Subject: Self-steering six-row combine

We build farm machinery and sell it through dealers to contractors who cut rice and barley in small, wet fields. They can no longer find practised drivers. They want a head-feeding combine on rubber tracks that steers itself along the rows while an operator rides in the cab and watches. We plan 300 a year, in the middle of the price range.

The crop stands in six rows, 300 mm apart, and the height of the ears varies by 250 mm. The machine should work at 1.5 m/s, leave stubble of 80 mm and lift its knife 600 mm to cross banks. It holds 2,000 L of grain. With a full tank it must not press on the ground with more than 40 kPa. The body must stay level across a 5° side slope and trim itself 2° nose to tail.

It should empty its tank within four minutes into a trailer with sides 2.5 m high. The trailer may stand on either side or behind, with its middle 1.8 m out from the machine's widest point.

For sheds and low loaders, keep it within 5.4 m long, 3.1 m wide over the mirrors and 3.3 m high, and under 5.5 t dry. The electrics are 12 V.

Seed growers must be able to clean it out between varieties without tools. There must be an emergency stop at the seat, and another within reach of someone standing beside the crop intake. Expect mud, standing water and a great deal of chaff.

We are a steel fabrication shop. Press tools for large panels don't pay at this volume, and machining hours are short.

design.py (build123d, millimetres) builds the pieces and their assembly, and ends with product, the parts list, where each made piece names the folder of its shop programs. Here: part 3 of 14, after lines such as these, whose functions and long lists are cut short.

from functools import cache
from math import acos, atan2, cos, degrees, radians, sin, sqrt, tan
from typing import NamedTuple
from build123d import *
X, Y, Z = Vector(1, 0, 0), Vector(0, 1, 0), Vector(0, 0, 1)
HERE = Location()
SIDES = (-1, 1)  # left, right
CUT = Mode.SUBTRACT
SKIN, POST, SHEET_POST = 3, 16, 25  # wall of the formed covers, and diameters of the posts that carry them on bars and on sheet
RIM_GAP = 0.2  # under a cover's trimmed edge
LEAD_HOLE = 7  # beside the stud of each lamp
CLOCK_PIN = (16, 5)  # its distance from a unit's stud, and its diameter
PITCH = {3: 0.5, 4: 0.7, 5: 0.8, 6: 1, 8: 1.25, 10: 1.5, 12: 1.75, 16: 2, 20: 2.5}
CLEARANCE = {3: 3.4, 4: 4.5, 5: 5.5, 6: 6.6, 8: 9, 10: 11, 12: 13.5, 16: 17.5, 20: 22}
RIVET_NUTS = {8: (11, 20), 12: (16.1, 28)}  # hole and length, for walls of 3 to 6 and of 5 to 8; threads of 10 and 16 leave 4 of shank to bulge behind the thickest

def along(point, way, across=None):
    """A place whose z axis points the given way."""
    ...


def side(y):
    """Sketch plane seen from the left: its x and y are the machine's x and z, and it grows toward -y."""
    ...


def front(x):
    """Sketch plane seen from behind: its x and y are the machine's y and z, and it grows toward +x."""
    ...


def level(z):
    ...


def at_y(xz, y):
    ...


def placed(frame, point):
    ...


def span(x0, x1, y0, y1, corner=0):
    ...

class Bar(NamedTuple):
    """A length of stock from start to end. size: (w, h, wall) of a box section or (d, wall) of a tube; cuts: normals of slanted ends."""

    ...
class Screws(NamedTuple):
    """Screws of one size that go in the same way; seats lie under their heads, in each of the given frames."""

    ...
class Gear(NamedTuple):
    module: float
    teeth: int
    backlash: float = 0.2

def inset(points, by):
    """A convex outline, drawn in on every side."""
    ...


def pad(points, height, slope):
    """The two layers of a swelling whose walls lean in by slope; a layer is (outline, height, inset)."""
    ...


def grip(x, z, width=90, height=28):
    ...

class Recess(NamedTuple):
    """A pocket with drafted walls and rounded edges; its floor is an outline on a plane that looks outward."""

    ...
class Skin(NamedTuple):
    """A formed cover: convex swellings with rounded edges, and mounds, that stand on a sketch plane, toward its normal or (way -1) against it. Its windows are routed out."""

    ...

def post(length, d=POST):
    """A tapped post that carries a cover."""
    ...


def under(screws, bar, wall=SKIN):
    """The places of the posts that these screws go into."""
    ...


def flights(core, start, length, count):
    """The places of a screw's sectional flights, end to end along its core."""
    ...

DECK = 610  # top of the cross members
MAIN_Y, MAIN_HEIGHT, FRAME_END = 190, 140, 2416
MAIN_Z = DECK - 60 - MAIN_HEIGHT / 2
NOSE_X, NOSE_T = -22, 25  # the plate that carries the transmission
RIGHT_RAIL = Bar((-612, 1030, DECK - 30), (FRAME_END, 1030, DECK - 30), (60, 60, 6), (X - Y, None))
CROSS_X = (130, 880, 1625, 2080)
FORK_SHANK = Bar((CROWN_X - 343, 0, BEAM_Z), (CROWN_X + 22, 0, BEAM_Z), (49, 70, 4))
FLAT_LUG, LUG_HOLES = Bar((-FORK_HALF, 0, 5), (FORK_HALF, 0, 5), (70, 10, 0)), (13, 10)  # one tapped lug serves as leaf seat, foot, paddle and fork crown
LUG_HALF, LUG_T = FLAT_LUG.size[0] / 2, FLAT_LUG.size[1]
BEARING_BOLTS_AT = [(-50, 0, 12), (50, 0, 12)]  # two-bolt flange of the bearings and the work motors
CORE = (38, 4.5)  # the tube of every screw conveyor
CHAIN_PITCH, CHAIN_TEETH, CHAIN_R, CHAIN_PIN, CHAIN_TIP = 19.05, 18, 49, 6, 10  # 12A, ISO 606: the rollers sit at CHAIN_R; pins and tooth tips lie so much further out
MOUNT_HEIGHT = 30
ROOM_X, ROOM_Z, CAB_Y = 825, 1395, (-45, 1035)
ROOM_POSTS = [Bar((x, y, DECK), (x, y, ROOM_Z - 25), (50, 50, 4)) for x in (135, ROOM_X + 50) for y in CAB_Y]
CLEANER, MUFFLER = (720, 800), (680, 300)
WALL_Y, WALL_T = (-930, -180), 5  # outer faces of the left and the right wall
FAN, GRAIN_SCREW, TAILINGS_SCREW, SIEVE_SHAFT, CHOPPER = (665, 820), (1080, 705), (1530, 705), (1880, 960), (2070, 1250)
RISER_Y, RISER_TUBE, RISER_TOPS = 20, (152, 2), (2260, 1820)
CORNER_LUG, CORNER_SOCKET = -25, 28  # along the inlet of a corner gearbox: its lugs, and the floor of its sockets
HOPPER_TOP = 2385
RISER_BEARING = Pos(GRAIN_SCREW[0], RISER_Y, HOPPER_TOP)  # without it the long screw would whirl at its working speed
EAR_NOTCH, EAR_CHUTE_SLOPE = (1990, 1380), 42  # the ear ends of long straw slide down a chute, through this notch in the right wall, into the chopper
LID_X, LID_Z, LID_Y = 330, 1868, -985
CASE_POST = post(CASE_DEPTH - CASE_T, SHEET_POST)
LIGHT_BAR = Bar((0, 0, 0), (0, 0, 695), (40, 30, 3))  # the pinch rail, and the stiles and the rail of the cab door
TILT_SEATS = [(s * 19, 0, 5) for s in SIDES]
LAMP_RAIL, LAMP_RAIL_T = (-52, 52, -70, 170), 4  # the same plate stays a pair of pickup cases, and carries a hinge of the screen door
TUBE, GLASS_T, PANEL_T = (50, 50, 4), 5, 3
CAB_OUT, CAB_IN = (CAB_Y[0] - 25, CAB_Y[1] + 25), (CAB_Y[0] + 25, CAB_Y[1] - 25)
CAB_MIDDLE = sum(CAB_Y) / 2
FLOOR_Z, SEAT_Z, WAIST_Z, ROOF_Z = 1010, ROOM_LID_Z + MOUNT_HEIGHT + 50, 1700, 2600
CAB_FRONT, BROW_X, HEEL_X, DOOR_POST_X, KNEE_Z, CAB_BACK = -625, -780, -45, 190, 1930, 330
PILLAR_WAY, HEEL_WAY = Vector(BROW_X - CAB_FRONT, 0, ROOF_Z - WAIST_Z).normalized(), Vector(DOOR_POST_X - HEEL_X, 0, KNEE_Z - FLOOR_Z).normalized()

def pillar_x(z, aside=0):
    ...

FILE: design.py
CAB_BEAMS = [along((x, CAB_IN[0], z), Y) for x, z in ((CAB_FRONT, FLOOR_Z - 25), (HEEL_X, FLOOR_Z - 25), (CAB_FRONT, WAIST_Z - 30), (BROW_X, ROOF_Z + 25), (CAB_BACK, ROOF_Z + 25), (CAB_BACK, SEAT_Z - 25))]
CAB_FOOT_X, CAB_FOOT_Y, CAB_FOOT_Z = CAB_FRONT, 190, FLOOR_Z - 50 - MOUNT_HEIGHT
CAB_RAIL = along((CROSS_X[0] - 30, CAB_FOOT_Y + 5, DECK - 25), -X, Z)
CAB_RAIL_PACK = Pos(NOSE_X + NOSE_T + FLAT_LUG.length / 2, CAB_FOOT_Y - 5, DECK - 60) * FLAT_LUG.place  # between it and the main rail
CAB_LEGS = [Pos(CAB_FOOT_X, y, CAB_FOOT_Z - 50 - FORK_SHANK.length) for y in (CAB_FOOT_Y + 65, RIGHT_RAIL.start[1] - 65)]  # lapped on the inner faces of the two rails
CAB_BEARER = Pos(0, 0, -50 - MOUNT_HEIGHT) * CAB_BEAMS[0] * Rot(0, 0, 180)
CAB_BOLTS = Screws(12, 110, Z, [*((CAB_FOOT_X, y, CAB_FOOT_Z - 50) for y in (40, 920)), *((250, y, ROOM_Z - 25) for y in CAB_Y)])  # they only retain the cab on the rubber, and are thread-locked
WINDSCREEN = Plane((pillar_x(WAIST_Z, -25), CAB_MIDDLE, WAIST_Z), -Y, Y.cross(-PILLAR_WAY))
LEFT_PANE_Z, BACK_PANE_Z = 1790, 2000
QUARTER = span(DOOR_POST_X + 12, CAB_BACK - 5, 2070, ROOF_Z + 10, 15)
DOOR_T, DOOR_SPLIT = 4, 1945
DOOR_Y = CAB_OUT[1] + DOOR_T
DOOR_EDGE = [(CAB_FRONT - 5, FLOOR_Z - 10, 30), (-110, FLOOR_Z - 10, 40), (-5, 1530), (135, 1890), (150, ROOF_Z + 5, 40), (BROW_X - 5, ROOF_Z + 5, 40), (CAB_FRONT - 5, WAIST_Z)]
DOOR_PANES = [[(CAB_FRONT + 20, FLOOR_Z + 20), (-130, FLOOR_Z + 20), (-25, 1540), (110, DOOR_SPLIT - 15), (pillar_x(DOOR_SPLIT, 20), DOOR_SPLIT - 15), (CAB_FRONT + 20, WAIST_Z)],
              [(pillar_x(DOOR_SPLIT, 18), DOOR_SPLIT + 15), (105, DOOR_SPLIT + 15), (110, ROOF_Z - 20), (BROW_X + 20, ROOF_Z - 20)]]
PANE_SCREWS = Screws(6, 16, -Y, [(x, DOOR_Y + GLASS_T, z) for x, z in ((-565, 1069), (-158, 1069), (60, 1897), (-580, 1897), (72, 1993), (-145, 1993), (72, 2542), (-210, 2542))])  # snug, on the bed of glue
PANE_HOLE = 8
DOOR_HINGES = [Pos(DOOR_POST_X - 22, CAB_OUT[1] + 22, z) for z in (2110, 2500)]
# Tubes welded inside the door's plate lead the pull on the handle to the hinges: 200 N bend it by 10, at 90 MPa
DOOR_TUBE, STILE_X = (25, 2), DOOR_POST_X - 68
DOOR_STILE = Bar(*((STILE_X, CAB_OUT[1] - 15, ROOF_Z - 6 - drop) for drop in (LIGHT_BAR.length, 0)), LIGHT_BAR.size)
DOOR_RAIL = along((STILE_X - 20 - LIGHT_BAR.length, CAB_OUT[1] - 15, DOOR_SPLIT), X, -Z)
FRONT_STILE = along(DOOR_RAIL.position - Z * 20, PILLAR_WAY, Y.cross(PILLAR_WAY)) * Pos(-20, 0, -112)  # it reaches down to the latch
LOWER_HOOP = [at_y(p, CAB_OUT[1] - DOOR_TUBE[0] / 2) for p in (
    *((STILE_X - 20 - DOOR_TUBE[0] / 2, z) for z in (DOOR_SPLIT - 20, 1812)), (-20, 1533), (-120, FLOOR_Z + 18), (CAB_FRONT + 42, FLOOR_Z + 18), (CAB_FRONT + 42, WAIST_Z))]
HINGE_BOLTS = Screws(8, 25, -Y, [(22, -16, s * 22) for s in SIDES], DOOR_HINGES)
LEAF_BOLTS = Screws(8, 25, -Y, [(-40, -12, s * 18) for s in SIDES], DOOR_HINGES)
LATCH_Z, LATCH_DEPTH, LATCH_SEAT = 1760, 27, 3
STRIKER = along((pillar_x(LATCH_Z - 7, 25), DOOR_Y - 18, LATCH_Z - 7), Y.cross(PILLAR_WAY))
LATCH_BOLTS = Screws(6, 16, Y, [(-535, DOOR_Y - LATCH_SEAT, LATCH_Z + s * 30) for s in SIDES])
HAND_RAIL = [placed(Location(WINDSCREEN), (CAB_MIDDLE - CAB_Y[1] - 10, up, out)) for up, out in ((30, 0), (30, 135), (640, 135), (640, 0))]
RIGHT_MIRROR_ARM = [(BROW_X + 10, CAB_OUT[1], ROOF_Z + 28), (BROW_X + 10, 1150, ROOF_Z + 28), (BROW_X + 10, 1160, 2510), (BROW_X + 10, 1270, 2500), (BROW_X + 10, 1270, 2410)]
NOSE_DEPTH, NOSE_HALF, NOSE_R, NOSE_CORNER, NOSE_BEAM_Z = CASE_POST.length + SKIN, 546, 45, (105, 26), 1230  # the corner's width, and how far it falls back
NOSE_SKIN = Skin(front(CAB_FRONT - 25), [[(span(CAB_MIDDLE - NOSE_HALF + aside, CAB_MIDDLE + NOSE_HALF - aside, FLOOR_Z - 52 + foot, top), depth, 0) for aside, foot, top, depth in (
    (0, 0, WAIST_Z + 8, 0), (25, 2, WAIST_Z + 6, 16), (2, 3, 1560, NOSE_DEPTH - NOSE_CORNER[1]), (2 + NOSE_CORNER[0], 6, 1480, NOSE_DEPTH))]], NOSE_R, -1)
NOSE_BEAM = along((CAB_FRONT, CAB_IN[0], NOSE_BEAM_Z), Y)
NOSE_SCREWS = Screws(6, 16, X, [(CAB_FRONT - 25 - NOSE_DEPTH, CAB_MIDDLE + y, NOSE_BEAM_Z) for y in (-360, -120, 120, 360)])
NOSE_FACET = Vector(-NOSE_CORNER[0], NOSE_CORNER[1]).normalized()
INDICATOR = Screws(8, 16, -Z, [(0, 0, NOSE_R)], [along((CAB_FRONT - 25 - NOSE_DEPTH + NOSE_R + NOSE_CORNER[1] / 2, CAB_MIDDLE + NOSE_HALF - 2 - NOSE_R - NOSE_CORNER[0] / 2, 1345), NOSE_FACET, Z)])
SKIRT_X, SKIRT_R = CAB_FRONT - 42, 80
ROOF_HEIGHT = 143
ROOF_TOP = ROOF_Z + 50 + ROOF_HEIGHT
ROOF_PLAN = [(-850, -125), (560, -125), (640, -45), (640, 1035), (560, 1115), (-850, 1115)]
ROOF_SKIN = Skin(level(ROOF_Z + 50), [[(ROOF_PLAN, 0, 0), (ROOF_PLAN, 40, 2), ([(-835, -75), (420, -75), (480, -15), (480, 1005), (420, 1065), (-835, 1065)], ROOF_HEIGHT, 0)]], 20)
ROOF_SCREWS = Screws(10, 20, -Z, [(x, y, ROOF_TOP) for x in (-780, -240, 300) for y in (CAB_Y[0] + 10, CAB_Y[1] - 10)])
# The visor is bowed: half widths and depths of its brow. Its face leans back below the brow, and has a pocket for each lamp and a shallow one between them
VISOR_X, VISOR_BOW, VISOR_LEAN, VISOR_SEAT, VISOR_LAMP_Z = -852, [(200, 212), (300, 202), (530, 172), (585, 150), (612, 105)], 42, 128, ROOF_Z + 106
VISOR_LAMPS = Screws(10, 20, X, [(VISOR_X - VISOR_SEAT, CAB_MIDDLE + s * 395, VISOR_LAMP_Z) for s in SIDES])
VISOR_SKIN = Skin(front(VISOR_X), [[(span(-125, 1115, ROOF_Z - 8, ROOF_TOP + 12), 0, 0), *((span(CAB_MIDDLE - half, CAB_MIDDLE + half, z - 25, z + 25), depth - back, 0)
                                                                                        for half, depth in VISOR_BOW for z, back in ((ROOF_TOP - 22, 0), (ROOF_Z + 72, VISOR_LEAN)))]], 22, -1,
                  recesses=[*(Recess(Plane(seat, Y, -X), [(-74, -29), (74, -29), (92, 29), (-92, 29)], 10, edge=6) for seat in VISOR_LAMPS.seats),
                            Recess(Plane((VISOR_X - 180, CAB_MIDDLE, VISOR_LAMP_Z + 2), Y, (-2, 0, -1)), span(-155, 155, -26, 26), 35, edge=6)])
ANTENNAS = Screws(10, 20, -Z, [(x, y, ROOF_TOP) for x, y in ((-735, CAB_Y[0] + 10), (225, CAB_Y[0] + 10))])
SEAT_X, SEAT_Y, CUSHION_Z = 20, 640, SEAT_Z + 130  # 980 under the ceiling
FOOTREST_Z = CUSHION_Z - 440
SEAT_BOLTS = Screws(10, 20, Z, [(x, SEAT_Y + s * 110, SEAT_Z) for x in (150, 270) for s in SIDES])
CONSOLE_Z, CONSOLE_Y = 1760, 250
DASH_X = (CAB_FRONT + 30, CAB_FRONT + 210)
CONTROLS = Screws(12, 20, -Z, [(-330, 130, CONSOLE_Z), (-520, 800, CONSOLE_Z)])
DISPLAY = Screws(12, 20, -Z, [(-520, 90, CONSOLE_Z)])
STEP_Z, STEP_LENGTH, STEP_WIDTH, STEP_PITCH = 790, 330, 97, 90
CAB_STEP = Pos(-385, CAB_OUT[1] + PANEL_T + STEP_WIDTH, STEP_Z)
SKIRT_BOLTS = Screws(8, 25, -Y, [(x, CAB_OUT[1] + PANEL_T, DECK - 30) for x in (-540, -260)])

LEFT_PANE = [(pillar_x(LEFT_PANE_Z, 5), LEFT_PANE_Z), (DOOR_POST_X - 5, LEFT_PANE_Z), (DOOR_POST_X - 5, ROOF_Z), (BROW_X + 5, ROOF_Z)]
CAB_GROMMET, CONSOLE_GROMMET = (-200, 130), (-520, 1660)
# Grain tank, 2,000 L
TANK_X, TANK_Y, TANK_TOP, TANK_T, TANK_END_T = (915, 2348), (120, 1045), 2400, 3, 5
TANK_LENGTH = TANK_X[1] - TANK_X[0]
TANK_SCREW, TROUGH_R, SCREW_D, SCREW_PITCH = (860, 800), 95, 170, 150
TANK_SLOPES = (35, 55)
TROUGH_WAYS = [Vector(cos(radians(TANK_SLOPES[0])), -sin(radians(TANK_SLOPES[0]))), Vector(cos(radians(TANK_SLOPES[1])), sin(radians(TANK_SLOPES[1])))]
TROUGH = Vector(TANK_SCREW) + (TROUGH_WAYS[0] - TROUGH_WAYS[1]) * (TROUGH_R + TANK_T)  # the two slopes meet square
TANK_KNEES = [tuple(TROUGH + way * ((y - TROUGH.X) / way.X))[:2] for way, y in zip(TROUGH_WAYS, TANK_Y)]
# From x, to x, and the corners of face and slope below the top. The front one wraps round the grain riser, which comes in through its floor
HOPPERS = [(TANK_X[0] + 10, 1330, [(-165, 2250), (-90, 1940), (TANK_Y[0] - 3, 1795)]), (1460, 2080, [(-150, 2110), (TANK_Y[0] - 3, 1945)])]
HATCH_PLATE = (335, 390)
EAR_CHUTE = Pos(EAR_NOTCH[0] + 150, WALL_Y[1], EAR_NOTCH[1] - TANK_T) * Rot(EAR_CHUTE_SLOPE, 0, 0) * Pos(0, HATCH_PLATE[1] / 2, -TANK_T)  # a second hatch plate
TAIL_MEMBER = Bar(*((FRAME_END - 30, y, DECK - 10) for y in (MAIN_Y - 400, 1000)), (60, 100, 6))
TANK_FRONT_BOLTS = Screws(12, 45, -X, [(TANK_X[0], y, DECK - 30) for y in (280, 940)])
TANK_BACK_BOLTS = Screws(12, 45, X, [(TANK_X[1], y, DECK - 30) for y in (280, 940)])
# The end walls stand on four feet that are welded on the right main rail and the right rail; the bolts only keep the tank in place. Washers fill the gap that is left for lowering it in
TANK_SHIM = FRAME_END - TAIL_MEMBER.size[0] - TANK_X[1] - TANK_END_T
TANK_FEET = [Pos(x + s * (TANK_END_T + past - LUG_HALF), y, z) * Rot(0, 0, 90) for x, s in ((TANK_X[0], -1), (TANK_X[1] + TANK_SHIM, 1)) for y, z, past in ((MAIN_Y, MAIN_Z + MAIN_HEIGHT / 2, 0), (RIGHT_RAIL.start[1], DECK, 6))]
STACK_STAY_Z, STACK_STAY_T = 2210, 5
STACK_BOLTS = Screws(8, 25, X, [(TANK_X[0] - TANK_END_T - STACK_STAY_T, CLEANER[1] + s * 45, STACK_STAY_Z - 40) for s in SIDES])
HATCH = (375, 685, 1175, 1525)  # the clean-out opening in the back wall; four knobs clamp a plate over it
HATCH_LID = Pos(TANK_X[1] + TANK_END_T, (HATCH[0] + HATCH[1]) / 2, (HATCH[2] + HATCH[3]) / 2)
HATCH_HALF = [size / 2 + 4.1 for size in HATCH_PLATE]  # the studs locate its edges
HATCH_KNOBS = Screws(8, 16, -X, [(TANK_T, *p) for s in SIDES for p in ((s * HATCH_HALF[0], 0), (0, s * HATCH_HALF[1]))], [HATCH_LID])
TANK_MOTOR = along((TANK_X[0] - TANK_END_T, *TANK_SCREW), -X, Z)
TANK_MOTOR_BOLTS = Screws(8, 25, -Z, BEARING_BOLTS_AT, [TANK_MOTOR])
RISER_BEARING_BOLTS = Screws(8, 25, -Z, BEARING_BOLTS_AT, [RISER_BEARING])

# Unloader. The boom's frame has x along the tube and y along the lift axis, away from the column.
UNLOADER_TUBE, COLUMN_X, SLEW_Z, BOOM_Z, BOOM_OFFSET, BOOM_HEADING, BOOM_LENGTH = (194, 2), 2530, 2330, 2600, 290, 203, 4150
FLANGE_T, RING_HALF, RING_D, RING_BOLT_R, GEAR_T = 10, 22, 262, 116, 20
COLUMN_FOOT = Vector(COLUMN_X, *TANK_SCREW)
OUTLET = Bar((TANK_X[1] + TANK_END_T + FLANGE_T, *TANK_SCREW), COLUMN_FOOT, UNLOADER_TUBE, (None, X + Z))
COLUMN = Bar(COLUMN_FOOT, (COLUMN_X, TANK_SCREW[0], SLEW_Z - FLANGE_T), UNLOADER_TUBE, (X + Z, None))
TURRET = Pos(COLUMN_X, TANK_SCREW[0], BOOM_Z) * Rot(0, 0, BOOM_HEADING)
LIFT_Y = 128
SLEW_RING, LIFT_RING = Pos(COLUMN_X, TANK_SCREW[0], SLEW_Z) * Rot(0, 0, BOOM_HEADING), TURRET * along((0, LIFT_Y, 0), Y)
RINGS = [SLEW_RING, LIFT_RING]
OUTLET_FLANGE = along((TANK_X[1] + TANK_END_T, *TANK_SCREW), X)
RING_SEATS = [(RING_BOLT_R * cos(radians(a)), RING_BOLT_R * sin(radians(a))) for a in range(45, 360, 90)]
OUTLET_BOLTS = Screws(10, 35, -Z, [(*p, FLANGE_T) for p in RING_SEATS], [OUTLET_FLANGE])
STAY_Z, STAY_T, LIFT_FLANGE_T = 2220, 6, 20
STAY_BOLTS = Screws(10, 35, -X, [(TANK_X[1] + TANK_END_T + STAY_T, TANK_SCREW[0] + s * 55, STAY_Z - 42) for s in SIDES])
RING_FOOT_BOLTS = Screws(10, 20, Z, [(*p, -FLANGE_T) for p in RING_SEATS], [SLEW_RING])
LIFT_BOLTS = Screws(10, 35, Z, [(*p, -LIFT_FLANGE_T) for p in RING_SEATS], [LIFT_RING])
GEAR_BOLTS = Screws(10, 35, -Z, [(*p, 2 * RING_HALF + GEAR_T) for p in RING_SEATS], [SLEW_RING])
BOOM_BOLTS = Screws(10, 20, -Z, [(*p, 2 * RING_HALF + FLANGE_T) for p in RING_SEATS], [LIFT_RING])
NECK = Bar((0, 0, SLEW_Z + 2 * RING_HALF + GEAR_T - BOOM_Z), (0, 0, 0), UNLOADER_TUBE, (None, Z + Y))
NECK_ARM = Bar((0, LIFT_Y - LIFT_FLANGE_T, 0), (0, 0, 0), UNLOADER_TUBE, across=-Z)  # the boom's arm, turned round
BOOM_ARM = Bar((0, LIFT_Y + 2 * RING_HALF + FLANGE_T, 0), (0, BOOM_OFFSET, 0), UNLOADER_TUBE, (None, Y + X))
BOOM = Bar((0, BOOM_OFFSET, 0), (BOOM_LENGTH, BOOM_OFFSET, 0), UNLOADER_TUBE, (Y + X, None))
ELBOWS = [Location(Plane(COLUMN_FOOT, Z, X)), TURRET * Location(Plane((0, 0, 0), Y, Z)), TURRET * Location(Plane(BOOM.start, X, Y))]
ELBOW_CASES = [ELBOWS[0], TURRET * Location(Plane((0, 0, 0), -Z, -Y)), ELBOWS[2]]
ELBOW_SCREWS = [Screws(8, 16, -s * Y, [(0, s * UNLOADER_TUBE[0] / 2, CORNER_LUG)], ELBOW_CASES) for s in SIDES]
ELBOW_SCREWS_A, ELBOW_SCREWS_B = ELBOW_SCREWS
TANK_CORE = Bar((TANK_X[0] + 2, *TANK_SCREW), COLUMN_FOOT - X * 75, CORE)
COLUMN_CORE = Bar(COLUMN_FOOT + Z * 75, (COLUMN_X, TANK_SCREW[0], BOOM_Z - 75), CORE)
SPOUT_LENGTH, SPOUT_HALF, SPOUT_DROP, SPOUT_T, SPOUT_SHOULDER, SPOUT_KNEE, SPOUT_FLARE = 160, 100, 230, 4, 94, 45, 19  # its top is round; below the knee its front flares
SPOUT_MOUTH = SPOUT_LENGTH + (SPOUT_DROP - SPOUT_KNEE) * tan(radians(SPOUT_FLARE))
SPOUT = TURRET * Pos(BOOM_LENGTH, BOOM_OFFSET, 0)
BOOM_CORE = Bar((75, BOOM_OFFSET, 0), (BOOM_LENGTH + SPOUT_LENGTH - 36, BOOM_OFFSET, 0), CORE)
LINK_SCREW = TURRET * along(Y * BOOM_OFFSET / 2, Y)  # one flight carries the grain through the lift joint
# A split bearing at mid length: the screw sags under 1.5 and whirls above 850 rpm
HANGER_T, BOOM_FLIGHTS_EACH = 20, (14, 13)
HANGER_AT = 10 + BOOM_FLIGHTS_EACH[0] * SCREW_PITCH + 10
BOOM_FLIGHTS = [at for z, count in zip((10, HANGER_AT + HANGER_T + 7), BOOM_FLIGHTS_EACH) for at in flights(TURRET * BOOM_CORE.place, z, SCREW_PITCH, count)]
HANGERS = [TURRET * BOOM_CORE.place * Pos(0, 0, HANGER_AT) * Rot(0, 0, a) for a in (-30, 150)]
HANGER_SCREWS = Screws(8, 25, -Y, [(0, UNLOADER_TUBE[0] / 2, HANGER_T / 2)], HANGERS)
SPOUT_BEARING = SPOUT * along((SPOUT_LENGTH, 0, 0), -X, Y)  # inside the lid
SPOUT_CHIN = Pos(SPOUT_LENGTH, 0, -SPOUT_KNEE) * Rot(0, -SPOUT_FLARE, 0) * Location(front(0))
SPOUT_BOLTS = Screws(8, 25, -Z, BEARING_BOLTS_AT, [SPOUT_BEARING])
LID_SCREWS = [Screws(6, 16, -s * X, [(s * (SPOUT_HALF + 2 * SPOUT_T), y, -26) for y in (-35, -100)], [SPOUT * SPOUT_CHIN]) for s in SIDES]
LID_SCREWS_A, LID_SCREWS_B = LID_SCREWS
CURTAINS = [SPOUT * Pos(SPOUT_MOUTH / 2, 0, -SPOUT_DROP) * Rot(0, 0, a) for a in (0, 180)]
CURTAIN_SCREWS = Screws(6, 16, -Y, [(s * 60, SPOUT_HALF + SPOUT_T + 1.5, 20) for s in SIDES], CURTAINS)
SPOUT_CAMERA = Screws(8, 12, -Y, [(70, SPOUT_HALF + SPOUT_T, -30)], [SPOUT])
SPOUT_LAMP = Screws(10, 20, -Z, [(0, -95, SPOUT_T)], [SPOUT * SPOUT_CHIN])
BOOM_RAM_Y, BOOM_RAM_FOOT, BOOM_RAM_EYE, BOOM_LIFT = LIFT_Y + 22, (125, -150), (640, 0), 45


def boom_ram(raised):
    return placed(Rot(0, -raised, 0), at_y(BOOM_RAM_EYE, 0)) - at_y(BOOM_RAM_FOOT, 0)


BOOM_RAM = TURRET * along(at_y(BOOM_RAM_FOOT, BOOM_RAM_Y), boom_ram(0))
RAM_STUD = [(0, 0), (18, 0, 1), (18, 6), (12.475, 6), (12.475, 38, 0.5), (8, 38), (8, 63, 1.2), (0, 63)]
RAM_STUDS = [TURRET * along(at_y(c, BOOM_RAM_Y - s * 22), s * Y) for c, s in ((BOOM_RAM_FOOT, 1), (BOOM_RAM_EYE, -1))]
RING_GEAR, PINION = Gear(4, 70), Gear(4, 18)
PINION_AT = (-(RING_GEAR.teeth + PINION.teeth) * PINION.module / 2, 0)
COLUMN_HEAD = SLEW_RING * Rot(0, 0, -90) * Pos(0, 0, -FLANGE_T)  # its motor lies behind the tank
SLEW_MOTOR = COLUMN_HEAD * Pos(*PINION_AT, 0)
SLEW_MOTOR_BOLTS = Screws(8, 25, -Z, [(-10, s * 40, FLANGE_T) for s in SIDES], [SLEW_MOTOR])
PINION_BOLT = Screws(10, 20, -Z, [(0, 0, FLANGE_T + 2 * RING_HALF + GEAR_T)], [SLEW_MOTOR])
GUARD_BOLTS = Screws(8, 16, -Z, [(-72, s * 40, FLANGE_T + 2) for s in SIDES], [SLEW_MOTOR])

# Left covers: all but the lid's stand on one shield that is screwed to the thresher
SHIELD_Y, SHIELD_T = -1072, 2
SHIELD = [(-95, 830, 20), (230, 700), (230, DECK + 2), (2160, DECK + 2), (2260, 770, 20), (2210, 1000), (2210, 1590, 15), (1890, 1590), (1830, 1540), (1290, 1500), (430, 1370), (110, 1240), (-40, 1170, 30), (-95, 1085, 30)]
SHIELD_POST = post(WALL_Y[0] - SHIELD_Y - SHIELD_T, SHEET_POST)
SHIELD_SCREWS = Screws(6, 16, Y, [(x, SHIELD_Y, z) for x, z in ((250, 950), (380, 1260), (520, 675), (1300, 940), (1300, 1340), (2130, 720), (2130, 1470))])
SIDE_DEPTH, LOW_DEPTH, COVER_SPLIT = 78, CASE_POST.length + SKIN, 845
FRONT_COVER_EDGE = [(88, 1250), (170, 1342), (425, 1417), (COVER_SPLIT - 2, 1478), (COVER_SPLIT - 2, 925), (300, 855), (213, 897), (108, 1115)]
REAR_COVER_EDGE = [(COVER_SPLIT + 2, 1478), (1285, 1552), (1650, 1598), (1830, 1594), (1893, 1520), (1897, 1220), (1857, 1103), (1755, 1060), (COVER_SPLIT + 2, 925)]
FRONT_COVER = Skin(side(SHIELD_Y), [[(FRONT_COVER_EDGE, 0, 0), (FRONT_COVER_EDGE, 42, 5), ([(165, 1175), (COVER_SPLIT - 12, 1260), (COVER_SPLIT - 12, 975), (320, 905), (240, 940)], SIDE_DEPTH, 0)]], windows=[grip(315, 1235), grip(700, 1200)])
REAR_COVER = Skin(side(SHIELD_Y), [[(REAR_COVER_EDGE, 0, 0), (REAR_COVER_EDGE, 42, 5), ([(COVER_SPLIT + 12, 1260), (1850, 1355), (1850, 1220), (1810, 1135), (COVER_SPLIT + 12, 975)], SIDE_DEPTH, 0)]], windows=[grip(1410, 1450)])
SIDE_POST = post(SIDE_DEPTH - SKIN, SHEET_POST)
SIDE_SCREWS = Screws(6, 16, Y, [(x, SHIELD_Y - SIDE_DEPTH, z) for x, z in ((230, 1140), (320, 955), (790, 1210), (790, 1015), (900, 1220), (900, 1030), (1800, 1305), (1780, 1180))])
LOW_SPLITS, LOW_FOOT, LOW_KNEE = (235, 625, 1175, 2035), DECK + 4, 810


def low_cover(x0, x1):
    """A lower cover; its top slopes in, and rises toward the rear under the orange covers."""
    z0, z1 = (845 + 0.11 * max(0, x - 330) for x in (x0, x1))
    edge = [(x0 + 2, LOW_FOOT), (x1 - 2, LOW_FOOT), (x1 - 2, z1), (x0 + 2, z0)]
    return Skin(side(SHIELD_Y), [[*pad(edge, 22, 2), (span(x0 + 14, x1 - 14, LOW_FOOT + 14, LOW_KNEE), LOW_DEPTH, 0)]], windows=[grip(x0 + 80, 770)] if x1 == LOW_SPLITS[-1] else [])


LOW_COVERS = [low_cover(*pair) for pair in zip(LOW_SPLITS, LOW_SPLITS[1:])]
FAIRING = Skin(side(SHIELD_Y), [pad([(-108, 1090), (-45, 1175), (70, 1240), (92, 1110), (200, 880), (190, 800), (-70, 822)], LOW_DEPTH, 22)])
TAIL_COVER = Skin(side(SHIELD_Y), [pad([(1903, 1050), (1903, 1602), (2222, 1602), (2222, 1060)], LOW_DEPTH, 12), pad([(2042, 700), (2042, 1100), (2205, 1100), (2285, 745), (2170, 690)], LOW_DEPTH - 8, 16)])
LOW_SCREWS = Screws(6, 16, Y, [(x, SHIELD_Y - LOW_DEPTH, z) for x, z in (*((x + s * 45, 715) for pair in zip(LOW_SPLITS, LOW_SPLITS[1:]) for x, s in zip(pair, (1, -1))), (5, 1120), (40, 900), (1960, 1540), (2160, 1130))])
LID_COVER_DEPTH, LID_TAIL = LOW_DEPTH, 2350
LID_COVER = Skin(side(LID_Y), [
    [([(243, 1868), (1560, 1888), (1560, 1672), (905, 1575), (460, 1534), (330, 1540), (263, 1630)], 0, 0), ([(275, 1845), (1500, 1862), (1500, 1750), (290, 1725)], LID_COVER_DEPTH, 0), ([(265, 1860), (1540, 1878), (1540, 1685), (905, 1588), (460, 1548), (338, 1553), (278, 1636)], 32, 0)],
    pad([(1400, 1882), (2260, 1894), (2372, 1822), (2372, 1790), (1400, 1762)], LID_COVER_DEPTH - 6, 12),
    pad([(2225, 1850), (2355, 1815), (2360, 1685), (2290, 1678)], LID_COVER_DEPTH - 28, 8)], 12)
LID_COVER_SCREWS = Screws(8, 16, Y, [(x, LID_Y - LID_COVER_DEPTH, z) for x, z in ((470, 1790), (1440, 1805))])
BEACONS = Screws(8, 12, -Z, [(x, -900, LID_Z) for x in (2000, 2110)])
LID_HANDLE = [(1050 + x, -950, LID_Z + z) for x, z in ((-45, 0), (-45, 65), (45, 65), (45, 0))]
HAND_LOOP = along((CAB_FRONT - 25, CAB_OUT[1] - 15, 1555), -X, Z) * Pos((Vector(LID_HANDLE[0]) + Vector(LID_HANDLE[-1])) / -2)  # the same bow stands beside the cab's nose

# Right covers
SCREEN_Y, SCREEN_DEPTH, SCREEN_CENTRE, SCREEN_R = 1077, 78, (420, 1130), 360
SCREEN_FACE = SCREEN_Y + SCREEN_DEPTH
SCREEN_DOOR = Skin(side(SCREEN_Y), [pad([(908, 1400), (705, 1590), (20, 1518), (-92, 990), (-92, 672), (908, 710)], SCREEN_DEPTH, 16),
                                    pad([(-208, 940), (0, 1000), (0, 700), (-120, 700), (-195, 735)], SCREEN_DEPTH - 30, 10)], 12, -1)
SCREEN_SCREWS = Screws(6, 16, -Y, [(x, SCREEN_FACE, z) for x, z in ((135, 780), (135, ROOM_Z), (790, ROOM_Z), (ROOM_X + 42, 800))])
SCREEN_ARM = Skin(side(SCREEN_FACE), [pad([(455, 1180), (455, 1095), (-30, 985), (0, 1150)], 32, 10), pad(span(382, 438, 1107, 1163), 42, 6)], 10, -1)
# The mesh turns behind the door's window. The arm stands still, and a blower at its root sucks the chaff off. A baffle and a foam seal lead only screened air to the cooler
MESH_Y, BAFFLE_Y, BLOWER = SCREEN_FACE - SKIN - 4, SCREEN_Y - PANEL_T, (15, 1075)
SCREEN_HUB = along(at_y(SCREEN_CENTRE, SCREEN_Y), Y)
SCREEN_MOTOR_BOLTS = Screws(6, 16, -Z, [(0, s * 48, 5) for s in SIDES], [SCREEN_HUB])
MESH_SCREWS = Screws(6, 16, -Z, [(s * 20, 0, MESH_Y + 2 - SCREEN_Y) for s in SIDES], [SCREEN_HUB])
BLOWER_SCREWS = Screws(6, 16, -Y, [(BLOWER[0] + 8, SCREEN_FACE, BLOWER[1] + s * 40) for s in SIDES])
COOLER_WINDOW = (195, 780, 705, 1337)
# The baffle is the door's frame. With mesh, motor and blower it swings out on two hinges at its rear edge, once a knob under its front is out
SCREEN_OPEN, SCREEN_LEADS = 70, (830, 1040)
SCREEN_HINGES = [Pos(940, CAB_OUT[1] + LAMP_RAIL_T + 22, z) for z in (860, 1220)]
HINGE_PLATES = [at * along((-18, -22, -sum(LAMP_RAIL[2:]) / 2), Y, -X) for at in SCREEN_HINGES]
SCREEN_HINGE_BOLTS = HINGE_BOLTS._replace(length=16, frames=SCREEN_HINGES)
SCREEN_KNOB = Screws(8, 16, -Y, [(ROOM_POSTS[1].start[0] - 25 - SHEET_POST / 2, SCREEN_Y, DECK + 28)])
UPPER_Y, UPPER_DEPTH = CAB_OUT[1] + 8, CASE_POST.length + SKIN - 8
UPPER_SCREEN = Skin(side(UPPER_Y), [pad([(700, 2052), (238, 2046), (88, 1538), (728, 1608)], UPPER_DEPTH, 14)], way=-1)
UPPER_MESH = [(660, 2005), (280, 2000), (165, 1600), (680, 1655)]
UPPER_WINDOW = [(630, 1975, 20), (385, 1972, 20), (385, 1655, 20), (645, 1682, 20)]
UPPER_SCREWS = Screws(6, 16, -Y, [(CAB_BACK, UPPER_Y + UPPER_DEPTH + 2, z) for z in (1680, 1960)])
TANK_COVER_Y, TANK_COVER_DEPTH = TANK_Y[1] + 6, 100
# Its front edge falls away in one facet toward the upper screen, and is scooped out round the screen door; the grip is a pocket in its lower band
TANK_COVER_EDGE = [(918, 985), (2390, 1090), (2500, 1250), (2500, 2320), (2300, 2470), (970, 2470), (745, 2220), (760, 1560)]

TANK_COVER = Skin(side(TANK_COVER_Y), [[*pad(TANK_COVER_EDGE, 34, 1), ([(965, 1160), (2420, 1268), (2420, 2170), (965, 2170)], TANK_COVER_DEPTH, 0)]], 26, -1, recesses=[
    Recess(Plane((0, TANK_COVER_Y - 40, 0), -X, Y), [(-945, 900), (-600, 900), (-600, 1640), (-945, 1340)], 58, 20, 160, 0),
    Recess(Plane((2130, 1102, 1192), (-1, 0, -0.07), (0.03, 1, -0.43)), span(-75, 75, -36, 36), 30, 12, edge=16)])
TANK_COVER_SCREWS = Screws(6, 16, -Y, [(x, TANK_COVER_Y + TANK_COVER_DEPTH, z) for x in (1200, 2300) for z in (1340, 2110)])
TANK_SKIRT_BOLTS = Screws(8, 25, -Y, [(x, CAB_OUT[1] + 2, DECK - 30) for x in (1040, 1650, 2300)])
SKIRT_FACE = 1120
SKIRT_SCREWS = Screws(6, 16, -Y, [(x, SKIRT_FACE + 2, z) for x, z in ((1755, 865), (2140, 765))])
SKIRT_POSTS = [under(SKIRT_SCREWS, bar, 2)[k] for k, bar in enumerate((SIDE_POST, SHIELD_POST))]
FLOOR_DOWN = Vector(0, TROUGH_WAYS[1].Y, -TROUGH_WAYS[1].X)
# A lug stands on edge under the tank's floor for each post of the skirt, which is lapped on its side
SKIRT_LUGS = [along(at.position - X * (SHEET_POST + LUG_T) / 2 - FLOOR_DOWN * (at.position - (0, TROUGH.X, TROUGH.Y)).dot(FLOOR_DOWN), FLOOR_DOWN, X.cross(FLOOR_DOWN)) for at in SKIRT_POSTS]
HOPPER_PLUGS = [along((x + 60, corners[0][0], HOPPER_TOP - 55), -Y) for x, _, corners in HOPPERS]  # they close two probe holes

# Tanks, valves and electrics
TRAY_T = 4
TRAY_Z = DECK + TRAY_T
FLUID_SECTION, FLUID_LENGTH, FLUID_EDGE, FLUID_WALL = [(150, TRAY_Z), (640, TRAY_Z), (640, 790), (150, 1130)], 560, 40, 6
FLUID_CORE = [(x, p.X, p.Y) for x in (FLUID_EDGE - FLUID_LENGTH / 2, FLUID_LENGTH / 2 - FLUID_EDGE) for p in inset(FLUID_SECTION, FLUID_EDGE)]
FLUID_TANKS = [Pos(x, 0, 0) for x in (1370, 2030)]  # hydraulic oil, diesel
STRAP_X = -45
STRAP_BOLTS = Screws(8, 16, -Z, [(STRAP_X, y, TRAY_Z + 2) for y in (130, 660)], FLUID_TANKS)
SENDER, PORT_D = (FLUID_LENGTH / 2, 240, 960), 40
FILLERS = [(TANK_X[1] + 55, y, 1250) for y in (-100, -10)]  # behind the grain tank, in reach from the ground
FILLER_BRACKET = Pos(TANK_X[1] + TANK_END_T, FILLERS[1][1] + STEP_PITCH / 2, FILLERS[1][2]) * Rot(0, 0, 90)
TANK_PORTS = [(-140, FLUID_SECTION[0][0], z) for z in (690, 860, 1010)]  # outlet, return, filler
BATTERY, VALVES, FUSES, LEVEL_SENSOR = (-420, 800), (-420, 390), (-130, 900), (-130, 760)
CONTROLLERS = [Pos(-260, y, TRAY_Z) for y in (690, 890)]
BATTERY_BOLTS = Screws(8, 25, -Z, [(BATTERY[0], BATTERY[1] + s * 188, TRAY_Z + 8) for s in SIDES])
VALVE_BOLTS = Screws(10, 35, -Z, [(VALVES[0], VALVES[1] + s * 156, TRAY_Z + 10) for s in SIDES])
UNIT_FEET = [(0, s * 85, 5) for s in SIDES]
CONTROLLER_BOLTS = Screws(6, 16, -Z, UNIT_FEET, CONTROLLERS)
FUSE_BOLTS = Screws(6, 16, -Z, UNIT_FEET, [Pos(*FUSES, TRAY_Z)])
LEVEL_BOLTS = Screws(6, 16, -Z, TILT_SEATS, [Pos(*LEVEL_SENSOR, TRAY_Z)])
BOARD_SIZE, BOARD_T, STANDOFF = (150, 90), 2.4, 20
CHANNELS, CHANNEL_PITCH = 8, 14  # a board's coil terminals
BOARD_HOLES = [(s * (BOARD_SIZE[0] / 2 - 6), t * (BOARD_SIZE[1] / 2 - 6)) for s in SIDES for t in SIDES]
BOX_AT, BOX_HALF, BOX_HEIGHT, BOX_LEAN, BOX_GASKET = (-190, 410), (105, 160), SIDE_DEPTH, 12, 2  # the cover squeezes a foam gasket from 3 to 2
BOARDS = [Pos(BOX_AT[0], BOX_AT[1] + s * 80, TRAY_Z + STANDOFF) * Rot(0, 0, 90 + 90 * s) for s in SIDES]
STANDOFFS = Screws(4, 6, -Z, [(*p, -STANDOFF) for p in BOARD_HOLES], BOARDS)
BOARD_SCREWS = Screws(4, 8, -Z, [(*p, BOARD_T) for p in BOARD_HOLES], BOARDS)
BOX_RIM = span(BOX_AT[0] - BOX_HALF[0], BOX_AT[0] + BOX_HALF[0], BOX_AT[1] - BOX_HALF[1], BOX_AT[1] + BOX_HALF[1])
BOX_SKIN = Skin(level(TRAY_Z + BOX_GASKET - RIM_GAP), [pad(BOX_RIM, BOX_HEIGHT - BOX_GASKET + RIM_GAP, BOX_LEAN)])
LEAD_Z, LEAD_PITCH, LEAD_SEAL_D = TRAY_Z + 30, 3, 30
LEAD_SEALS = [along((BOX_AT[0], BOX_AT[1] + s * (BOX_HALF[1] - 2.6), LEAD_Z), s * Y) for s in SIDES]
BOX_SCREWS = Screws(6, 16, -Z, [(BOX_AT[0] + s * 65, BOX_AT[1], TRAY_Z + BOX_HEIGHT) for s in SIDES])
CAB_STOP = Screws(16, 20, -Z, [(-520, 560, CONSOLE_Z)])
CEILING_Z, CEILING_GROMMETS = ROOF_Z + 12, [(-725, 10), (-560, 300)]
CAB_BUS = Screws(10, 14, Y, [(-520, CONSOLE_Y - 3, 1560)])
ROOF_BUS = Screws(10, 14, -Z, [(-660, 80, CEILING_Z + PANEL_T)])
FEED_STOP = Screws(16, 20, -Z, [(400, -900, LID_Z)])
YIELD_STUD = Screws(12, 20, Z, [(GRAIN_SCREW[0] + 150, RISER_Y, HOPPER_TOP - TANK_T)])  # its plate hangs in the stream from the riser's paddles
EAR_STUD = Screws(12, 20, X, [(LID_X, -360, 1700)])
COOLER_UNIT_BOLTS = Screws(6, 16, Z, [(-610, CAB_MIDDLE + s * 270, CEILING_Z - 6) for s in SIDES])

# ---------------------------------------------------------------- features that many pieces share


def outline(points):
    """A flat face through (x, y) corners; a third number rounds that corner."""
    face = Face(Wire.make_polygon([p[:2] for p in points]))
    for radius in {p[2] for p in points if len(p) > 2 and p[2]}:
        spots = [Vector(p[:2]) for p in points if p[2:] == (radius,)]
        face = face.fillet_2d(radius, [v for v in face.vertices() if any((Vector(v) - s).length < 1e-4 for s in spots)])
    return face


def plate(plane, points, thickness, mode=Mode.ADD):
    """Extrudes an outline from a sketch plane."""
    extrude(plane * outline(points), amount=thickness, dir=plane.z_dir, mode=mode)


def block(x0, x1, y0, y1, z0, z1, edge=0, mode=Mode.ADD):
    solid = Solid.make_box(x1 - x0, y1 - y0, z1 - z0, Plane((x0, y0, z0)))
    add(solid.fillet(edge, solid.edges()) if edge else solid, mode=mode)


def rod(start, way, length, d, mode=Mode.ADD):
    add(Solid.make_cylinder(d / 2, length, Plane(along(start, way))), mode=mode)


def bores(plane, centres, d, depth):
    """Round holes from a sketch plane, as deep to either side."""
    add([Solid.make_cylinder(d / 2, 2 * depth, plane.shift_origin(plane.from_local_coords(c)).offset(-depth)) for c in centres], mode=CUT)


def hexagon(flats, z0, z1, mode=Mode.ADD, at=HERE):
    corners = [(flats / sqrt(3) * cos(radians(a)), flats / sqrt(3) * sin(radians(a))) for a in range(0, 360, 60)]
    plate(Plane(at * Pos(0, 0, z0)), corners, z1 - z0, mode)


def chamfered(profile):
    """The corners of a turned profile (r, z), where a third number is a chamfer."""
    points = []
    for before, corner, after in zip(profile[-1:] + profile, profile, profile[1:] + profile):
        here = Vector(corner[:2])
        points += [tuple(here + (Vector(p[:2]) - here).normalized() * corner[2])[:2] for p in (before, after)] if len(corner) > 2 else [corner]
    return points


def turn(profile, mode=Mode.ADD):
    revolve(Plane.XZ * outline(chamfered(profile)), Axis.Z, mode=mode)


def stock(bar):
    """A sawn box section, tube or rod along z."""
    *size, wall = bar.size
    if len(size) == 2:
        w, h = size[0] / 2, size[1] / 2
        face = outline(span(-w, w, -h, h, 2 * wall))
        face = Face(face.outer_wire(), [outline(span(wall - w, w - wall, wall - h, h - wall, wall)).outer_wire()]) if wall else face
    else:
        face = Face(Wire.make_circle(size[0] / 2), [Wire.make_circle(size[0] / 2 - wall)] if wall else [])
    extra = [2 * max(size) if normal else 0 for normal in bar.cuts]
    extrude(Pos(0, 0, -extra[0]) * face, amount=bar.length + sum(extra), dir=Z)
    for z, normal, keep in zip((0, bar.length), bar.cuts, (Keep.TOP, Keep.BOTTOM)):
        if normal:
            own = Plane(bar.place)
            normal = Vector([Vector(normal).dot(axis) for axis in (own.x_dir, own.y_dir, own.z_dir)])
            split(bisect_by=Plane((0, 0, z), z_dir=normal if normal.Z > 0 else -normal), keep=keep)


def folded_section(line, thickness, radius):
    """The section of a sheet whose one face follows the line; the metal lies to its left. A third number is that bend's radius."""
    points = [Vector(p[:2]) for p in line]
    ways = [(b - a).normalized() for a, b in zip(points, points[1:])]
    faces = [[points[0]], [points[0] + Z.cross(ways[0]) * thickness]]
    faces = [[tuple(p[0])[:2]] for p in faces]
    for given, corner, u, v in zip(line[1:], points[1:], ways, ways[1:]):
        inside = given[2] if len(given) > 2 else radius
        radii = (inside + thickness, inside) if u.cross(v).Z > 0 else (inside, inside + thickness)
        for face, spot, r in zip(faces, (corner, corner + Z.cross(u + v) * (thickness / (1 + u.dot(v)))), radii):
            face.append((spot.X, spot.Y, r))
    faces[0].append(tuple(points[-1])[:2])
    faces[1].append(tuple(points[-1] + Z.cross(ways[-1]) * thickness)[:2])
    return outline(faces[0] + faces[1][::-1])


def folded(plane, line, thickness, length):
    """A sheet with parallel bends."""
    extrude(plane * folded_section(line, thickness, bend_radius(thickness)), amount=length, dir=plane.z_dir)


def bend_radius(thickness):
    return thickness if thickness < 3 else 2 * thickness


def flange(plane, start, end, thickness, height, up=True):
    """A square flange on the edge of a plate that runs anticlockwise from start to end; height from the plate's near face."""
    a, b = (plane.from_local_coords(p[:2]) for p in (start, end))
    radius, out = bend_radius(thickness), (b - a).cross(plane.z_dir).normalized()
    line = [(-1, 0), (radius + thickness, 0), (radius + thickness, height)] if up else [(-1, 0), (radius, 0), (radius, -height)]
    extrude(Plane(a, out, a - b) * folded_section(line, thickness, radius), amount=(b - a).length, dir=b - a)


def bent(points, d, wall, radius):
    """A tube or rod bent through the given corners."""
    with BuildLine(mode=Mode.PRIVATE) as path:
        FilletPolyline(*points, radius=radius)
    section = Face(Wire.make_circle(d / 2), [Wire.make_circle(d / 2 - wall)] if wall else [])
    sweep(along(points[0], Vector(points[1]) - Vector(points[0])) * section, path.wire())


def blended(corners, radius):
    """A convex core grown by radius: its facets moved out, a fillet along each edge and a ball at each corner."""
    core = ConvexPolyhedron(corners, align=None, mode=Mode.PRIVATE).solid()
    spot = lambda vertex: min(range(len(corners)), key=lambda k: (Vector(corners[k]) - Vector(vertex)).length)
    facets, edges, faces = {tuple(sorted(map(spot, f.vertices()))): f for f in core.faces()}, {}, []
    for ring_of, facet in sorted(facets.items()):
        normal, middle = facet.normal_at(), facet.center()
        points = [Vector(corners[k]) for k in ring_of]
        first = points[0] - middle
        points.sort(key=lambda p: atan2(first.cross(p - middle).dot(normal), first.dot(p - middle)))
        faces.append(Face(Wire.make_polygon([p + normal * radius for p in points])))
        for a, b in zip(points, points[1:] + points):
            edges.setdefault(tuple(sorted((spot(a), spot(b)))), []).append(normal)
    for (i, j), (u, v) in edges.items():
        arc = Edge.make_three_point_arc(*(Vector(corners[i]) + n.normalized() * radius for n in (u, u + v, v)))
        faces.append(Face.extrude(arc, Vector(corners[j]) - Vector(corners[i])))
    for k in sorted({k for pair in edges for k in pair}):
        centre, meeting = Vector(corners[k]), [pair for pair in edges if k in pair]
        out = sum((n for pair in meeting for n in edges[pair]), Vector()).normalized()
        ball = Solid.make_sphere(radius, Plane(centre, -out, out.cross(Vector(1, 2, 3))))
        for pair in meeting:
            ball = ball.split(Plane(centre, z_dir=Vector(corners[sum(pair) - k]) - centre), Keep.BOTTOM)
        faces += ball.faces().filter_by(GeomType.SPHERE)
    return Solid(Shell(faces)).fix()


def swollen(cores, radius):
    """The smooth body that lies within radius of some convex cores, each given by its corners."""
    bodies = [blended(core, radius) for core in cores]
    return bodies[0].fuse(*bodies[1:]) if len(bodies) > 1 else bodies[0]


def hollow(cores, radius, wall):
    add(swollen(cores, radius))
    add(swollen(cores, radius - wall), mode=CUT)


def on_spline(points, u):
    """The point at u of the smooth cubic curve that a closed row of points guides."""
    i, f = int(u // 1), u % 1
    weights = ((1 - f) ** 3, 3 * f**3 - 6 * f * f + 4, -3 * f**3 + 3 * f * f + 3 * f + 1, f**3)
    return sum((points[(i + k) % len(points)] * (w / 6) for k, w in enumerate(weights)), Vector())


def off_surface(surface, u, t, by, step=1e-4):
    across, onward = ((surface(u + du, t + dt) - surface(u - du, t - dt)) / step for du, dt in ((step, 0), (0, step)))
    return surface(u, t) + across.cross(onward).normalized() * by


def patched(surface, count, steps):
    """A smooth solid with flat ends, lofted in cubic patches: count of them round it, and one from each step to the next."""
    def poles(a, b, c, d):
        return [a, (b * 18 - a * 5 - c * 9 + d * 2) / 6, (c * 18 - d * 5 - b * 9 + a * 2) / 6, d]

    def patch(u, t0, t1):
        return list(zip(*(poles(*row) for row in zip(*(poles(*(surface(u + i / 3, t0 + (t1 - t0) * j / 3) for i in range(4))) for j in range(4))))))

    bands = [[patch(u, *ends) for u in range(count)] for ends in zip(steps, steps[1:])]
    lids = [Face(Wire([Edge.make_bezier(*net[k]) for net in bands[k]])) for k in (0, -1)]
    return Solid(Shell([*lids, *(Face.make_bezier_surface(net) for row in bands for net in row)])).fix()


def mounded(skin, mound, less):
    """A mound's body, so much under its skin. Its flank rises on a smooth shoulder from the spline of the rim to that of the top."""
    def guide(k):
        corners = [Vector(row[k]) for row in mound.rows]
        return [b + (p - b).normalized() * min(row[2], (p - b).length / 3) if p is not b else b
                for a, b, c, row in zip(corners[-1:] + corners, corners, corners[1:] + corners, mound.rows) for p in (a, b, c)]

    def inside(u, t):
        (rim, top), low, high = (on_spline(points, u) for points in guides), 3 * t * (1 - t) ** 2, 3 * t * t * (1 - t)
        return rim + (top - rim) * (0.15 * low + (1.05 - mound.full) * high + t**3) + Z * (bed + (mound.height - SKIN - bed) * (mound.full * low + high + t**3))

    def spot(u, t):
        p = off_surface(inside, u, t, SKIN - less)
        if t == 0:  # the flank runs straight on down to the bed
            lean = inside(u, 1e-3) - inside(u, 0)
            p -= lean * ((p.Z - bed) / lean.Z)
        return skin.plane.from_local_coords((p.X, p.Y, skin.way * (mound.height - less if t > 0.999 else p.Z)))

    bed, guides = mound.foot - 3 * SKIN, (guide(0), guide(1))
    return patched(spot, len(guides[0]), (0, 0.72, 1))


def skin_body(skin, less):
    """All that a cover encloses, so much under its skin."""
    bodies = [*(blended(core, skin.radius - less) for core in skin.cores), *(mounded(skin, mound, less) for mound in skin.mounds)]
    body = bodies[0].fuse(*bodies[1:]) if len(bodies) > 1 else bodies[0]
    for recess in skin.recesses:
        pocket = blended(recess.core, recess.radius + less)
        cut = body.cut(pocket).solid()
        body = cut.fillet(recess.edge - less, new_edges(body, pocket, combined=cut)) if recess.edge else cut
    return body


def shell(skin):
    add(skin_body(skin, 0))
    add(skin_body(skin, SKIN), mode=CUT)
    split(bisect_by=skin.rim.offset(RIM_GAP), keep=Keep.TOP)
    for window in skin.windows:
        plate(skin.plane, window, skin.way * 200, CUT)


def mirror_head():
    """A bought mirror that looks toward +x, with a socket for its arm at the origin."""
    block(-28, 28, -95, 95, 20, 330, 26)
    block(-38, 0, -32, 32, 30, 230, 9)
    rod((0, 0, -30), Z, 60, 34)
    rod((0, 0, -30), Z, 30, 15.94, CUT)


def belt_line(wheels, grow=0):
    """The closed line round wheels (x, y, r) that are listed anticlockwise; a wheel with a negative r presses on its back."""
    wheels = [(Vector(x, y), r + grow) for x, y, r in wheels]
    normals = []
    for (a, ra), (b, rb) in zip(wheels, wheels[1:] + wheels):
        angle = atan2((b - a).Y, (b - a).X) - acos((ra - rb) / (b - a).length)
        normals.append(Vector(cos(angle), sin(angle)))
    edges = []
    for (a, ra), (b, rb), before, after in zip(wheels, wheels[1:] + wheels, normals[-1:] + normals, normals):
        if (before - after).length > 1e-6:
            edges.append(Edge.make_tangent_arc(a + before * ra, Z.cross(before), a + after * ra))
        edges.append(Edge.make_line(a + after * ra, b + after * rb))
    return Wire(edges)


def band(plane, wheels, inner, outer, width, mode=Mode.ADD):
    """A belt or chain round its wheels, centred on the plane."""
    face = Face(belt_line(wheels, outer), [belt_line(wheels, inner)])
    extrude(plane.offset(-width / 2) * face, amount=width, dir=plane.z_dir, mode=mode)


def stations(wheels, grow, pitch, first=0):
    """Evenly spaced places along a belt, the first so many pitches on: x runs with it and y points inward."""
    line = belt_line(wheels, grow)
    count = round(line.length / pitch)
    return [Location(Plane(line.position_at(t), line.tangent_at(t), Z)) for t in ((k + first) / count % 1 for k in range(count))]


def links(wheels, pitch):
    """The even number of links that closes a chain round its wheels."""
    return 2 * round(belt_line(wheels, CHAIN_PIN).length / (2 * pitch))


def toothed(count, root, tip, foot, crest, corner=0):
    """The outline of a wheel with straight-sided teeth; foot and crest are shares of the pitch."""
    steps = ((-foot, root), (-crest, tip), (crest, tip), (foot, root))
    return [(r * cos(radians(360 * (k + f / 2) / count)), r * sin(radians(360 * (k + f / 2) / count)), corner) for k in range(count) for f, r in steps]


def clearance_holes(screws, at=HERE):
    add([at.inverse() * p * Solid.make_cylinder(CLEARANCE[screws.size] / 2, screws.length + 1, Plane((0, 0, 1), X, -Z)) for p in screws.places], mode=CUT)


def rivet_holes(screws, grip, at=HERE):
    d, length = RIVET_NUTS[screws.size]
    add([at.inverse() * p * Solid.make_cylinder(d / 2, length, Plane((0, 0, 1), X, -Z)) for p in screws.sunk(grip)], mode=CUT)


def slot(plane, start, end, width, depth):
    """A round-ended slot from a sketch plane, as deep to either side."""
    extrude(plane * Face(belt_line([(*tuple(p)[:2], width / 2) for p in (start, end)])), amount=depth, both=True, mode=CUT)


def lead_holes(studs, aside):
    add([Solid.make_cylinder(LEAD_HOLE / 2, 10, Plane(Vector(seat) + aside - studs.way, z_dir=studs.way)) for seat in studs.seats], mode=CUT)


def clocked_stud(screws):
    """A stud for a lock nut, and the pin beside it that clocks the unit."""
    rod((0, 0, 0), -Z, screws.length, screws.size)
    rod((CLOCK_PIN[0], 0, 0), -Z, 2, CLOCK_PIN[1])


def clocked_holes(screws):
    clearance_holes(screws)
    add([at * Solid.make_cylinder(CLOCK_PIN[1] / 2 + 0.1, 8, Plane((CLOCK_PIN[0], 0, 1), X, -Z)) for at in screws.places], mode=CUT)


def tapped_holes(screws, at=HERE):
    """Threads at their major diameter, two pitches past the screw's tip, with the core hole two pitches deeper."""
    pitch = PITCH[screws.size]
    for d, depth in ((screws.size, screws.length + 2 * pitch), (screws.size - pitch, screws.length + 4 * pitch)):
        add([at.inverse() * p * Solid.make_cylinder(d / 2, depth, Plane((0, 0, 0), X, -Z)) for p in screws.places], mode=CUT)


def tapped(screws, grip, at=HERE, count=None):
    """The threads that a bought unit has for these screws."""
    ends = [[list((at.inverse() * p * Pos(0, 0, -z)).position) for z in (grip, screws.length + 2 * PITCH[screws.size])] for p in screws.places[:count]]
    return [{"male": False, "d": screws.size, "pitch": PITCH[screws.size], "from": a, "to": b} for a, b in ends]
